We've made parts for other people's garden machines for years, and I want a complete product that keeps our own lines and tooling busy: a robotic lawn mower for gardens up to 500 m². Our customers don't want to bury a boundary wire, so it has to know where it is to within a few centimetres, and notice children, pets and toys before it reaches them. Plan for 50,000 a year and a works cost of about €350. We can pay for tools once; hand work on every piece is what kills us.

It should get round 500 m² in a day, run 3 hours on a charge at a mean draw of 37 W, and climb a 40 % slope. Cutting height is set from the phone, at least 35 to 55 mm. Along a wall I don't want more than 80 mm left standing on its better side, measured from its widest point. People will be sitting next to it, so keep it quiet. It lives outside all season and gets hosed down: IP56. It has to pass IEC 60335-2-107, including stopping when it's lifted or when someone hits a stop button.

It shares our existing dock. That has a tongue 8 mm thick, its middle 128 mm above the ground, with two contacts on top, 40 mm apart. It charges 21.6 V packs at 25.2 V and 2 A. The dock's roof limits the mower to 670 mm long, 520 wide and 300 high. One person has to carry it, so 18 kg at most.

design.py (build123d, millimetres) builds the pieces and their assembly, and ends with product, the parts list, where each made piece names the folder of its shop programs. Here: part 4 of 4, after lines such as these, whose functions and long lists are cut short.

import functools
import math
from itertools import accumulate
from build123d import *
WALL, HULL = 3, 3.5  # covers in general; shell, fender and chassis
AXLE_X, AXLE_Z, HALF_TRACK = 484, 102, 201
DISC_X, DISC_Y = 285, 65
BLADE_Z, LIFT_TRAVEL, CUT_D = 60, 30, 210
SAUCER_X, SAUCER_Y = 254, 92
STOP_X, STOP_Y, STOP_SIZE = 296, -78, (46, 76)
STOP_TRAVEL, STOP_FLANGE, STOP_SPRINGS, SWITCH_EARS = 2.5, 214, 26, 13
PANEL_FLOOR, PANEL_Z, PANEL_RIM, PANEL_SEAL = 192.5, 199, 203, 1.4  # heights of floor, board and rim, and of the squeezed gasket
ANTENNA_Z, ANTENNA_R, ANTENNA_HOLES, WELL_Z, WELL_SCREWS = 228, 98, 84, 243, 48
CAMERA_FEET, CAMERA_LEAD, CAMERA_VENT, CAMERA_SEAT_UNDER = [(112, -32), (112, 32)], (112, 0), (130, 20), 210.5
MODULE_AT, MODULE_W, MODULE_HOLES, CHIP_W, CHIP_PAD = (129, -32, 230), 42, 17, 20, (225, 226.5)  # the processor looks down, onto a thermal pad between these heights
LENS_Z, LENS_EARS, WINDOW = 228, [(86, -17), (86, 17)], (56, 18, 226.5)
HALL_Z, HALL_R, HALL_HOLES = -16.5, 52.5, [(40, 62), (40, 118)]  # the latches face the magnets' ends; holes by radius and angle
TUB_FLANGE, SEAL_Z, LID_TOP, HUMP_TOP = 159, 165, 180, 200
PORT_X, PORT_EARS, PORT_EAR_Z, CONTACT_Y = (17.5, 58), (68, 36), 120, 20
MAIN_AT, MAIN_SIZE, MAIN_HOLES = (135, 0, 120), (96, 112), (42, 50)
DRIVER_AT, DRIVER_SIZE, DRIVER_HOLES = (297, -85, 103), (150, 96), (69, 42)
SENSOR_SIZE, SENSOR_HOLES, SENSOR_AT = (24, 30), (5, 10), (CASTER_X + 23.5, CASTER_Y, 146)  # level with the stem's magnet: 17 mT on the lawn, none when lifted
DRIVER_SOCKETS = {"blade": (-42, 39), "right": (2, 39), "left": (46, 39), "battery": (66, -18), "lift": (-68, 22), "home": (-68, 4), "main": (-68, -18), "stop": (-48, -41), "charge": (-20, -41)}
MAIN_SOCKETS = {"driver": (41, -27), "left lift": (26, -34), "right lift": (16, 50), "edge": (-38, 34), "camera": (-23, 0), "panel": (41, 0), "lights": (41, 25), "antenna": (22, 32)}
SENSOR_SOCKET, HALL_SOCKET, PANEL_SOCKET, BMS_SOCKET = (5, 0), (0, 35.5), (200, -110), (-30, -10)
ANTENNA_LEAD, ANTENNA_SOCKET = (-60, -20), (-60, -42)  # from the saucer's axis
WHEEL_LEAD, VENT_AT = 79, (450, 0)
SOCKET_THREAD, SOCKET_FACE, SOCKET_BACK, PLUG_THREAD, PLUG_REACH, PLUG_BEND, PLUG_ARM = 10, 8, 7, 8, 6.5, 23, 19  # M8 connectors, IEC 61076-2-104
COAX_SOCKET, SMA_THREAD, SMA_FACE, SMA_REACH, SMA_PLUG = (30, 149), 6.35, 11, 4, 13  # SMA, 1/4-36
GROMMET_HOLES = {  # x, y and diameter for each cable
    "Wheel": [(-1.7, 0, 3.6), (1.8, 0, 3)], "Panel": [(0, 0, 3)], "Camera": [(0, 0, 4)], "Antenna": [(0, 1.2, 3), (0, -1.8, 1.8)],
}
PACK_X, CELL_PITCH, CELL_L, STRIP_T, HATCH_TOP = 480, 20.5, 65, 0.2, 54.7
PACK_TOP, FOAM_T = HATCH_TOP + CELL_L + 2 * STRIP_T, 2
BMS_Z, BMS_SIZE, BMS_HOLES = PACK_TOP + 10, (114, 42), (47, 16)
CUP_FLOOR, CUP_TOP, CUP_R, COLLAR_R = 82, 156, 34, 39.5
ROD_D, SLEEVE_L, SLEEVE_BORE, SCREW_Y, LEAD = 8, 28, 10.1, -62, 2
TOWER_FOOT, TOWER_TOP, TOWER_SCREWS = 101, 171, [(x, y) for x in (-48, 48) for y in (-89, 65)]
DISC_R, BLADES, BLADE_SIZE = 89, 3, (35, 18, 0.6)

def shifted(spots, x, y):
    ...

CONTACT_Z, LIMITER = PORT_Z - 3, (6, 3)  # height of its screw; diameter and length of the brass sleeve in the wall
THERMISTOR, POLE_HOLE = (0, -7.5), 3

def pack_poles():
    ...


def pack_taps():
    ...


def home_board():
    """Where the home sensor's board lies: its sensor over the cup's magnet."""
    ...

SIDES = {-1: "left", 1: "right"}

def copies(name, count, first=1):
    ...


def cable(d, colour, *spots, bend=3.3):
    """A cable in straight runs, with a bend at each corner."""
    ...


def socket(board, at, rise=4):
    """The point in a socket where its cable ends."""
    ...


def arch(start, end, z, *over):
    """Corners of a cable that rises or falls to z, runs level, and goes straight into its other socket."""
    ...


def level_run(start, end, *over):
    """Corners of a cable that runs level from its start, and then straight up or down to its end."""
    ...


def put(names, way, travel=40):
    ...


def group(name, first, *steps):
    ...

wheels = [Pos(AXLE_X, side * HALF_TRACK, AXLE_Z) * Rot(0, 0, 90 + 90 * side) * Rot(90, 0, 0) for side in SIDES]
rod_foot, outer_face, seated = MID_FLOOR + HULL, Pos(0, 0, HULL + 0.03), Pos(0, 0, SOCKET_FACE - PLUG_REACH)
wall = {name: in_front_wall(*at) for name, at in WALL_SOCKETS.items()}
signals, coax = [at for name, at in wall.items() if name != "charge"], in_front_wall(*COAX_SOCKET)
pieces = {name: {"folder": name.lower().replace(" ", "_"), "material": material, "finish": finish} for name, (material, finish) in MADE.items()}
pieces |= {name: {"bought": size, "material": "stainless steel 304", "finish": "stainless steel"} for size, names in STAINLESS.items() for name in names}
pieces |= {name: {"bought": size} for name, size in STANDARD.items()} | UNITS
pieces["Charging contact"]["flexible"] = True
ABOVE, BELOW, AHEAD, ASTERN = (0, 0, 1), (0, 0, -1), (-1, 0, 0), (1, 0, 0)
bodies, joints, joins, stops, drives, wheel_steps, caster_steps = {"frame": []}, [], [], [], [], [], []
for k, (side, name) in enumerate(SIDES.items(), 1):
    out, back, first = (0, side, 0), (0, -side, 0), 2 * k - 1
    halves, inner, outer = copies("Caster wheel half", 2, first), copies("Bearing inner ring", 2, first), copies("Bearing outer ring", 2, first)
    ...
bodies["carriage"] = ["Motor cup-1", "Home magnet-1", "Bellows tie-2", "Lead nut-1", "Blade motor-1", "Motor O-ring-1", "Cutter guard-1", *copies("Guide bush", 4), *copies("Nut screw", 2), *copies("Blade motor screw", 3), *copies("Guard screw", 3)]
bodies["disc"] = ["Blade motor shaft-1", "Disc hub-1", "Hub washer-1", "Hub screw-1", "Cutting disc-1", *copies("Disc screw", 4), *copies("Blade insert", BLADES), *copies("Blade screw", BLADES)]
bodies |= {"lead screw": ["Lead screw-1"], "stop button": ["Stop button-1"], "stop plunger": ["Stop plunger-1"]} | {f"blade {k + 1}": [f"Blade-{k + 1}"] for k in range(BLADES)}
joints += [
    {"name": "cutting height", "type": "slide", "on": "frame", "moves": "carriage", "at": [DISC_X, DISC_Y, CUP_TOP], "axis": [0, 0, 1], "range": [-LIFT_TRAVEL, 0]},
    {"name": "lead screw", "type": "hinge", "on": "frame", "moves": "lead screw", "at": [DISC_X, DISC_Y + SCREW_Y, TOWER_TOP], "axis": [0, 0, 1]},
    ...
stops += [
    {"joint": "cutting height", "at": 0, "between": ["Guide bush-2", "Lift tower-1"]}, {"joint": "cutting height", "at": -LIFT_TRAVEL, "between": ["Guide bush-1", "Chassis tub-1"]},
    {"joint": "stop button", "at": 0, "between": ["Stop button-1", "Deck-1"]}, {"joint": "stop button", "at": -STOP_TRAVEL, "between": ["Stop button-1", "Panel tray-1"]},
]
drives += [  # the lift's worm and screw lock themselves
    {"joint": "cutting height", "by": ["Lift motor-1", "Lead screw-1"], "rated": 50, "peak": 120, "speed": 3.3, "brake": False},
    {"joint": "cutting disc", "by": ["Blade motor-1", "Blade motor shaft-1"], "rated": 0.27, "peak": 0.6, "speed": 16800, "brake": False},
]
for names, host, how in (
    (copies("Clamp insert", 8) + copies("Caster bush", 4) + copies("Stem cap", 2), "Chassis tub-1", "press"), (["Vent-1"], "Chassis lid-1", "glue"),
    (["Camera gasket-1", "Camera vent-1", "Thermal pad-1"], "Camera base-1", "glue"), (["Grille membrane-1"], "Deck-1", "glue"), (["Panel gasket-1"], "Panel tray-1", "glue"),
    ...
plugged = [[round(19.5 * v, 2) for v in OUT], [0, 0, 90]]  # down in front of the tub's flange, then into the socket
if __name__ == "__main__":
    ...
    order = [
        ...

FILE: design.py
        group("port", "Charging port-1", put(copies("Contact sleeve", 2), ASTERN), put(copies("Charging contact", 2), AHEAD, 50), put(copies("Contact screw", 2), AHEAD, 50),
              *(put(copies(name, 2), ASTERN) for name in ("Ring terminal", "Contact washer", "Contact nut"))),
        group("bumper", "Bumper carrier-1", put(["Safety edge-1", "Lip switch-1"], AHEAD, 160), put("Bumper-1", AHEAD, 180), put(copies("Bumper screw", 4), BELOW), put("@port", ABOVE), put(copies("Port screw", 2), ABOVE)),
        put("@bumper", AHEAD, 180), put(copies("Carrier screw", 6), BELOW),
        group("antenna board", "Antenna board-1", put("Patch antenna-1", ABOVE)),
        group("antenna", "Antenna seat-1", put("Antenna grommet-1", ABOVE), put("@antenna board", ABOVE, 50), put(copies("Antenna screw", 4), ABOVE)), put("@antenna", ABOVE, 60), put(copies("Seat screw", 4), ABOVE),
        # Then the leads from outside are plugged into the front wall; the camera's is long enough for the shell to be held 150 above its place
        {"put": [f"Lead plug-{len(signals)}", "Charge plug-1"], "path": plugged}, {"put": copies("Lead plug", len(signals) - 1) + ["Coax plug-1"], "path": plugged},
        put("@shell", ABOVE, 200), put(copies("Shell screw", 6), BELOW, 150),
        put("Foot O-ring-1", ABOVE), put("Light ring-1", ABOVE, 60), put("Rim O-ring-1", ABOVE), put("Saucer-1", ABOVE), put(copies("Saucer screw", 3), ABOVE), put("Cap O-ring-1", ABOVE), put("Antenna cap-1", ABOVE),
        put("Cutter guard-1", BELOW), put(copies("Guard screw", 3), BELOW), put("Disc hub-1", BELOW), put("Hub washer-1", BELOW), put("Hub screw-1", BELOW),
        group("disc", "Cutting disc-1", put(copies("Blade insert", BLADES), BELOW), put(copies("Blade", BLADES), BELOW), put(copies("Blade screw", BLADES), BELOW)),
        put("@disc", BELOW), put(copies("Disc screw", 4), BELOW), put("Wheel cap-1", (0, -1, 0)), put("Wheel cap-2", (0, 1, 0)),
    ]

    # Rails
    #   PACK   6S2P cells, 21.6 V (25.2 full), through the protection board with its 25 A fuse, and a 20 A fuse on the driver board; battery lead, 4 x 1 mm2 and two data cores
    #          The protection board has its own controller; the pack's tester or the dock wakes it, and it talks to the driver board through two optocouplers
    #   MOTOR  PACK behind the stop relay on the driver board. 47 ohms across the contact charge it before the relay closes, and keep the bridges awake, at 0.5 A at most, while it is open
    #   5 V    3 A step-down converter on the driver board: main board, camera and lamps, 1.8 A in all
    #   3.3 V  regulators on the driver board (motors' Hall sensors, lift encoder, home sensor, stop loops) and on the main board (panel, lift sensors, antenna's amplifier)
    #   CHARGE dock, 25.2 V 2 A, through the two contacts, a fuse and a diode into PACK
    # Loads and inputs
    #   hub motors    three half bridges each, 4.2 A rated, 7.6 A peak; phase lead 3 x 0.75 mm2 and Hall lead, through the axle; braked by shorting the windings
    #   blade motor   three half bridges, 3.5 A; one lead with its Hall wires, in a loop over the lift; braked likewise
    #   lift motor    H bridge, 0.3 A; one lead with its encoder; home sensor lead to the driver board
    #   stop switch   two loops of 7 mA at most, in the stop lead. Either one clears a latch on the driver board, which drops the relay and shorts all windings until the keys are used to restart
    #   keys, display, buzzer and rain electrodes by the panel lead to the main board
    #   lift sensors, safety edge with lip switch, camera, antenna coax and lamps: one lead each to the main board. There is no fan and no friction brake.
    #   a lift sensor is on while its caster stands on the lawn, so a lost magnet or lead stops the disc too; a lifted tail is left to the inertial sensor, which can't tell a slow lift from a descent
    # A lead of several cores is drawn as one cable, and without its plug where it ends on a board
    driver = {name: socket(DRIVER_AT, at) for name, at in DRIVER_SOCKETS.items()}
    main = {name: socket(MAIN_AT, at) for name, at in MAIN_SOCKETS.items()}
    antenna, home = (SAUCER_X, SAUCER_Y, ANTENNA_Z), socket((DISC_X, DISC_Y, 3), home_board(), home_board()[2])
    lamp_hole, coax_hole = shifted(shifted(GROMMET_HOLES["Antenna"], *ANTENNA_LEAD), SAUCER_X, SAUCER_Y)
    tail = {name: tuple((at * Pos(0, 0, -SOCKET_BACK)).position) for name, at in (wall | {"antenna": coax}).items()}
    arm = {name: tuple((at * seated * Pos(PLUG_ARM, 0, PLUG_BEND)).position) for name, at in wall.items()}
    coax_end, on_lid = tuple((coax * Pos(0, 0, SMA_FACE - SMA_REACH + SMA_PLUG)).position), LID_TOP + 1.6
    CORES = {-1: "red", 0: "white", 1: "black"}
    cables = []
    for wheel, (side, name) in zip(wheels, SIDES.items()):
        for (x, _, d), (colour, start, row) in zip(GROMMET_HOLES["Wheel"], (("black", (36, -12.1), -1), ("grey", (HALL_SOCKET[1], HALL_Z + 1.6), 1))):
            inside = [tuple((wheel * Pos(x, *at)).position) for at in (start, (0, -11.9), (0, WHEEL_LEAD - HALF_TRACK))]
            cables.append(cable(d, colour, *inside[:2], *arch(inside[2], socket(driver[name], (0, 2.75 * row), 0), 148 - side * (5 + 2 * row), *[(384, 30 + 3 * x), (384, -26 + 3 * x)] * (side > 0))))
        lift_sensor = socket((SENSOR_AT[0], side * SENSOR_AT[1], SENSOR_AT[2]), SENSOR_SOCKET)
        cables += [cable(1.2, colour, *arch(socket(lift_sensor, (0, 2 * k), 0), socket(main[f"{name} lift"], (2 * k, 0), 0), 162 + 1.5 * k * side)) for k, colour in CORES.items()]
        lug = (PORT_X[1] + 2.15, side * CONTACT_Y, CONTACT_Z - 10)
        cables.append(cable(2, "red" if side < 0 else "black", *arch(lug, socket(arm["charge"], (0, -1.1 * side), 0), 92.5 - 1.3 * side)))
    blade_lead = cable(5, "black", (DISC_X + 12, DISC_Y + 10, CUP_FLOOR + WALL + 58), (DISC_X + 12, DISC_Y + 10, 187), (194, 52, 187), *arch((194, 52, 150), driver["blade"], 140, (194, -24))[1:])
    blade_lead["through"][0][0] = "carriage"
    del blade_lead["through"][1]
    cables += [
        blade_lead,
        cable(3, "black", (DISC_X + 66, DISC_Y + SCREW_Y - 10, TOWER_TOP + 12.5), *arch((DISC_X + 64, -19.5, TOWER_TOP + 12.5), driver["lift"], 158, (275, -24))),
        *(cable(1.2, colour, *arch(socket(home, (SENSOR_SOCKET[0], 2 * k), 0), (256, -19 - 1.5 * k, 0), 190 + 1.5 * k)[:-1], *arch((256, -19 - 1.5 * k, 0), socket(driver["home"], (0, -2 * k), 0), 164 + 1.5 * k)[1:])
          for k, colour in CORES.items()),
        cable(4, "grey", *arch(main["driver"], driver["main"], 149)),
        cable(6, "black", *arch(socket((PACK_X, 0, BMS_Z), BMS_SOCKET), driver["battery"], 160)),
        # From the wall sockets to the boards
        cable(4, "black", *level_run(tail["camera"], main["camera"], (main["camera"][0], tail["camera"][1]))),
        cable(3, "white", *level_run(tail["lights"], main["lights"], (main["lights"][0], tail["lights"][1]))),
        cable(3, "grey", *level_run(tail["panel"], main["panel"], (128, tail["panel"][1]), (128, main["panel"][1]))),
        cable(3, "red", *level_run(tail["stop"], driver["stop"], (190, tail["stop"][1]), (222, driver["stop"][1]))),
        cable(1.8, "black", *level_run(tail["antenna"], main["antenna"])),
        cable(3, "grey", tail["edge"], socket(tail["edge"], (11, 0), 0), *arch(socket(tail["edge"], (11, -21), 0), main["edge"], 142)),
        cable(4, "orange", tail["charge"], *level_run((200, -92, 128), driver["charge"], (driver["charge"][0], -92))),
        # From outside to the wall sockets
        cable(3, "grey", (22, 84, 97), *level_run((36, 84, 91), socket(arm["edge"], (0, -1), 0))),
        cable(1.2, "grey", (22, 86.5, 87.8), *level_run((36, 86.5, 91), socket(arm["edge"], (0, 1.5), 0))),
        cable(3, "grey", *arch((*PANEL_SOCKET, PANEL_Z), arm["panel"], on_lid, (150, arm["panel"][1]))),
        cable(3, "red", *((x, y, PANEL_Z + 6) for x, y in ((STOP_X - 4, STOP_Y), (STOP_X - 15, STOP_Y), (STOP_X - 15, -140))), *level_run((235, -140, on_lid), arm["stop"], (180, -140), (120, arm["stop"][1]))),
        cable(4, "black", *arch(socket(MODULE_AT, (11, 14), 1.6), (*CAMERA_LEAD, 0), 252)[:-1], *level_run((*CAMERA_LEAD, on_lid + 3), arm["camera"], (112, -52), (85, -52), (85, arm["camera"][1]))),
        cable(1, "brown", (LENS_EARS[0][0] + 4, 0, LENS_Z + 6), (100, 0, LENS_Z + 6), *level_run((100, -24, LENS_Z + 10), socket(MODULE_AT, (-15, 8), 1.6))),
        cable(3, "white", *arch(socket(antenna, ANTENNA_SOCKET, 2.6), lamp_hole, 240.6)[:-1], *arch(lamp_hole, (158, arm["lights"][1], on_lid), 206)[1:-1], *level_run((158, arm["lights"][1], on_lid), arm["lights"])),
        cable(1.8, "black", socket(antenna, (-25, -15), 5), (*coax_hole, ANTENNA_Z + 5), *arch(coax_hole, (158, 62, on_lid), 206)[1:-1], *level_run((158, 62, LID_TOP + 1), socket(coax_end, (-6.5, 0), 0), (125, COAX_SOCKET[0])), coax_end),
        *(cable(2.2, colour, (PACK_X + x, y, PACK_TOP), (PACK_X + x, y, BMS_Z)) for (x, y), colour in zip(pack_poles(), ("red", "black"))),
        *(cable(1, "white", (PACK_X + x, y, PACK_TOP if k % 2 else HATCH_TOP + STRIP_T), (PACK_X + x, y, BMS_Z)) for k, (x, y) in enumerate(pack_taps())),
        cable(1, "yellow", (PACK_X + THERMISTOR[0], THERMISTOR[1], PACK_TOP - 25), (PACK_X + THERMISTOR[0], THERMISTOR[1], BMS_Z)),
    ]
    product = {
        "name": "Robotic lawn mower",
        "yearly": 50000,
        "pieces": pieces,
        "bodies": bodies,
        "joins": joins,
        "joints": joints,
        "stops": stops,
        "drives": drives,
        "couples": [{"follows": "lead screw", "drive": "cutting height", "ratio": -360 / LEAD, "between": ["Lead screw-1", "Lead nut-1"], "unit": True}],
        "followers": [{"joint": "stop plunger", "between": ["Stop plunger-1", "Stop button-1"], "toward": 1}],
        "springs": [{"copy": f"Stop spring-{k}", "from": ["frame", [STOP_X, STOP_Y + side * STOP_SPRINGS, PANEL_FLOOR]], "to": ["stop button", [STOP_X, STOP_Y + side * STOP_SPRINGS, STOP_FLANGE + 2]]} for k, side in enumerate(SIDES, 1)],
        "slings": [["Bellows-1", "frame", "carriage"]],  # a rubber bellows that folds; it carries nothing and ends no travel
        "rolls": {"along": [-1, 0, 0], "wheels": [["left drive", "Tyre-1"], ["right drive", "Tyre-2"], ["left caster", "Caster tyre-1"], ["right caster", "Caster tyre-2"]]},
        "tools": [{"on": "Cutting disc-1", "at": [DISC_X, DISC_Y, BLADE_Z], "payload_kg": 0}],  # the mower carries nothing
        "cables": cables,
        "order": order,
        "show": [
            {"move": {"cutting height": -LIFT_TRAVEL, "cutting disc": -720, "left swivel.turn": 180, "right swivel.turn": 180}, "seconds": 1.5},
            {"move": {"roll": 600, "cutting disc": -3600}, "seconds": 3, "steady": True},
            {"move": {"cutting height": 0, "cutting disc": -4320}, "seconds": 1},
            {"move": {"stop button": -STOP_TRAVEL}, "seconds": 0.3},
            {"move": {"stop button": 0}, "seconds": 0.3},
        ],
        "spec": {"size": [603, 468, 272], "grams": 16200, "volts": 21.6, "watts": 37, "ip": 56, "run_hours": 3},
    }
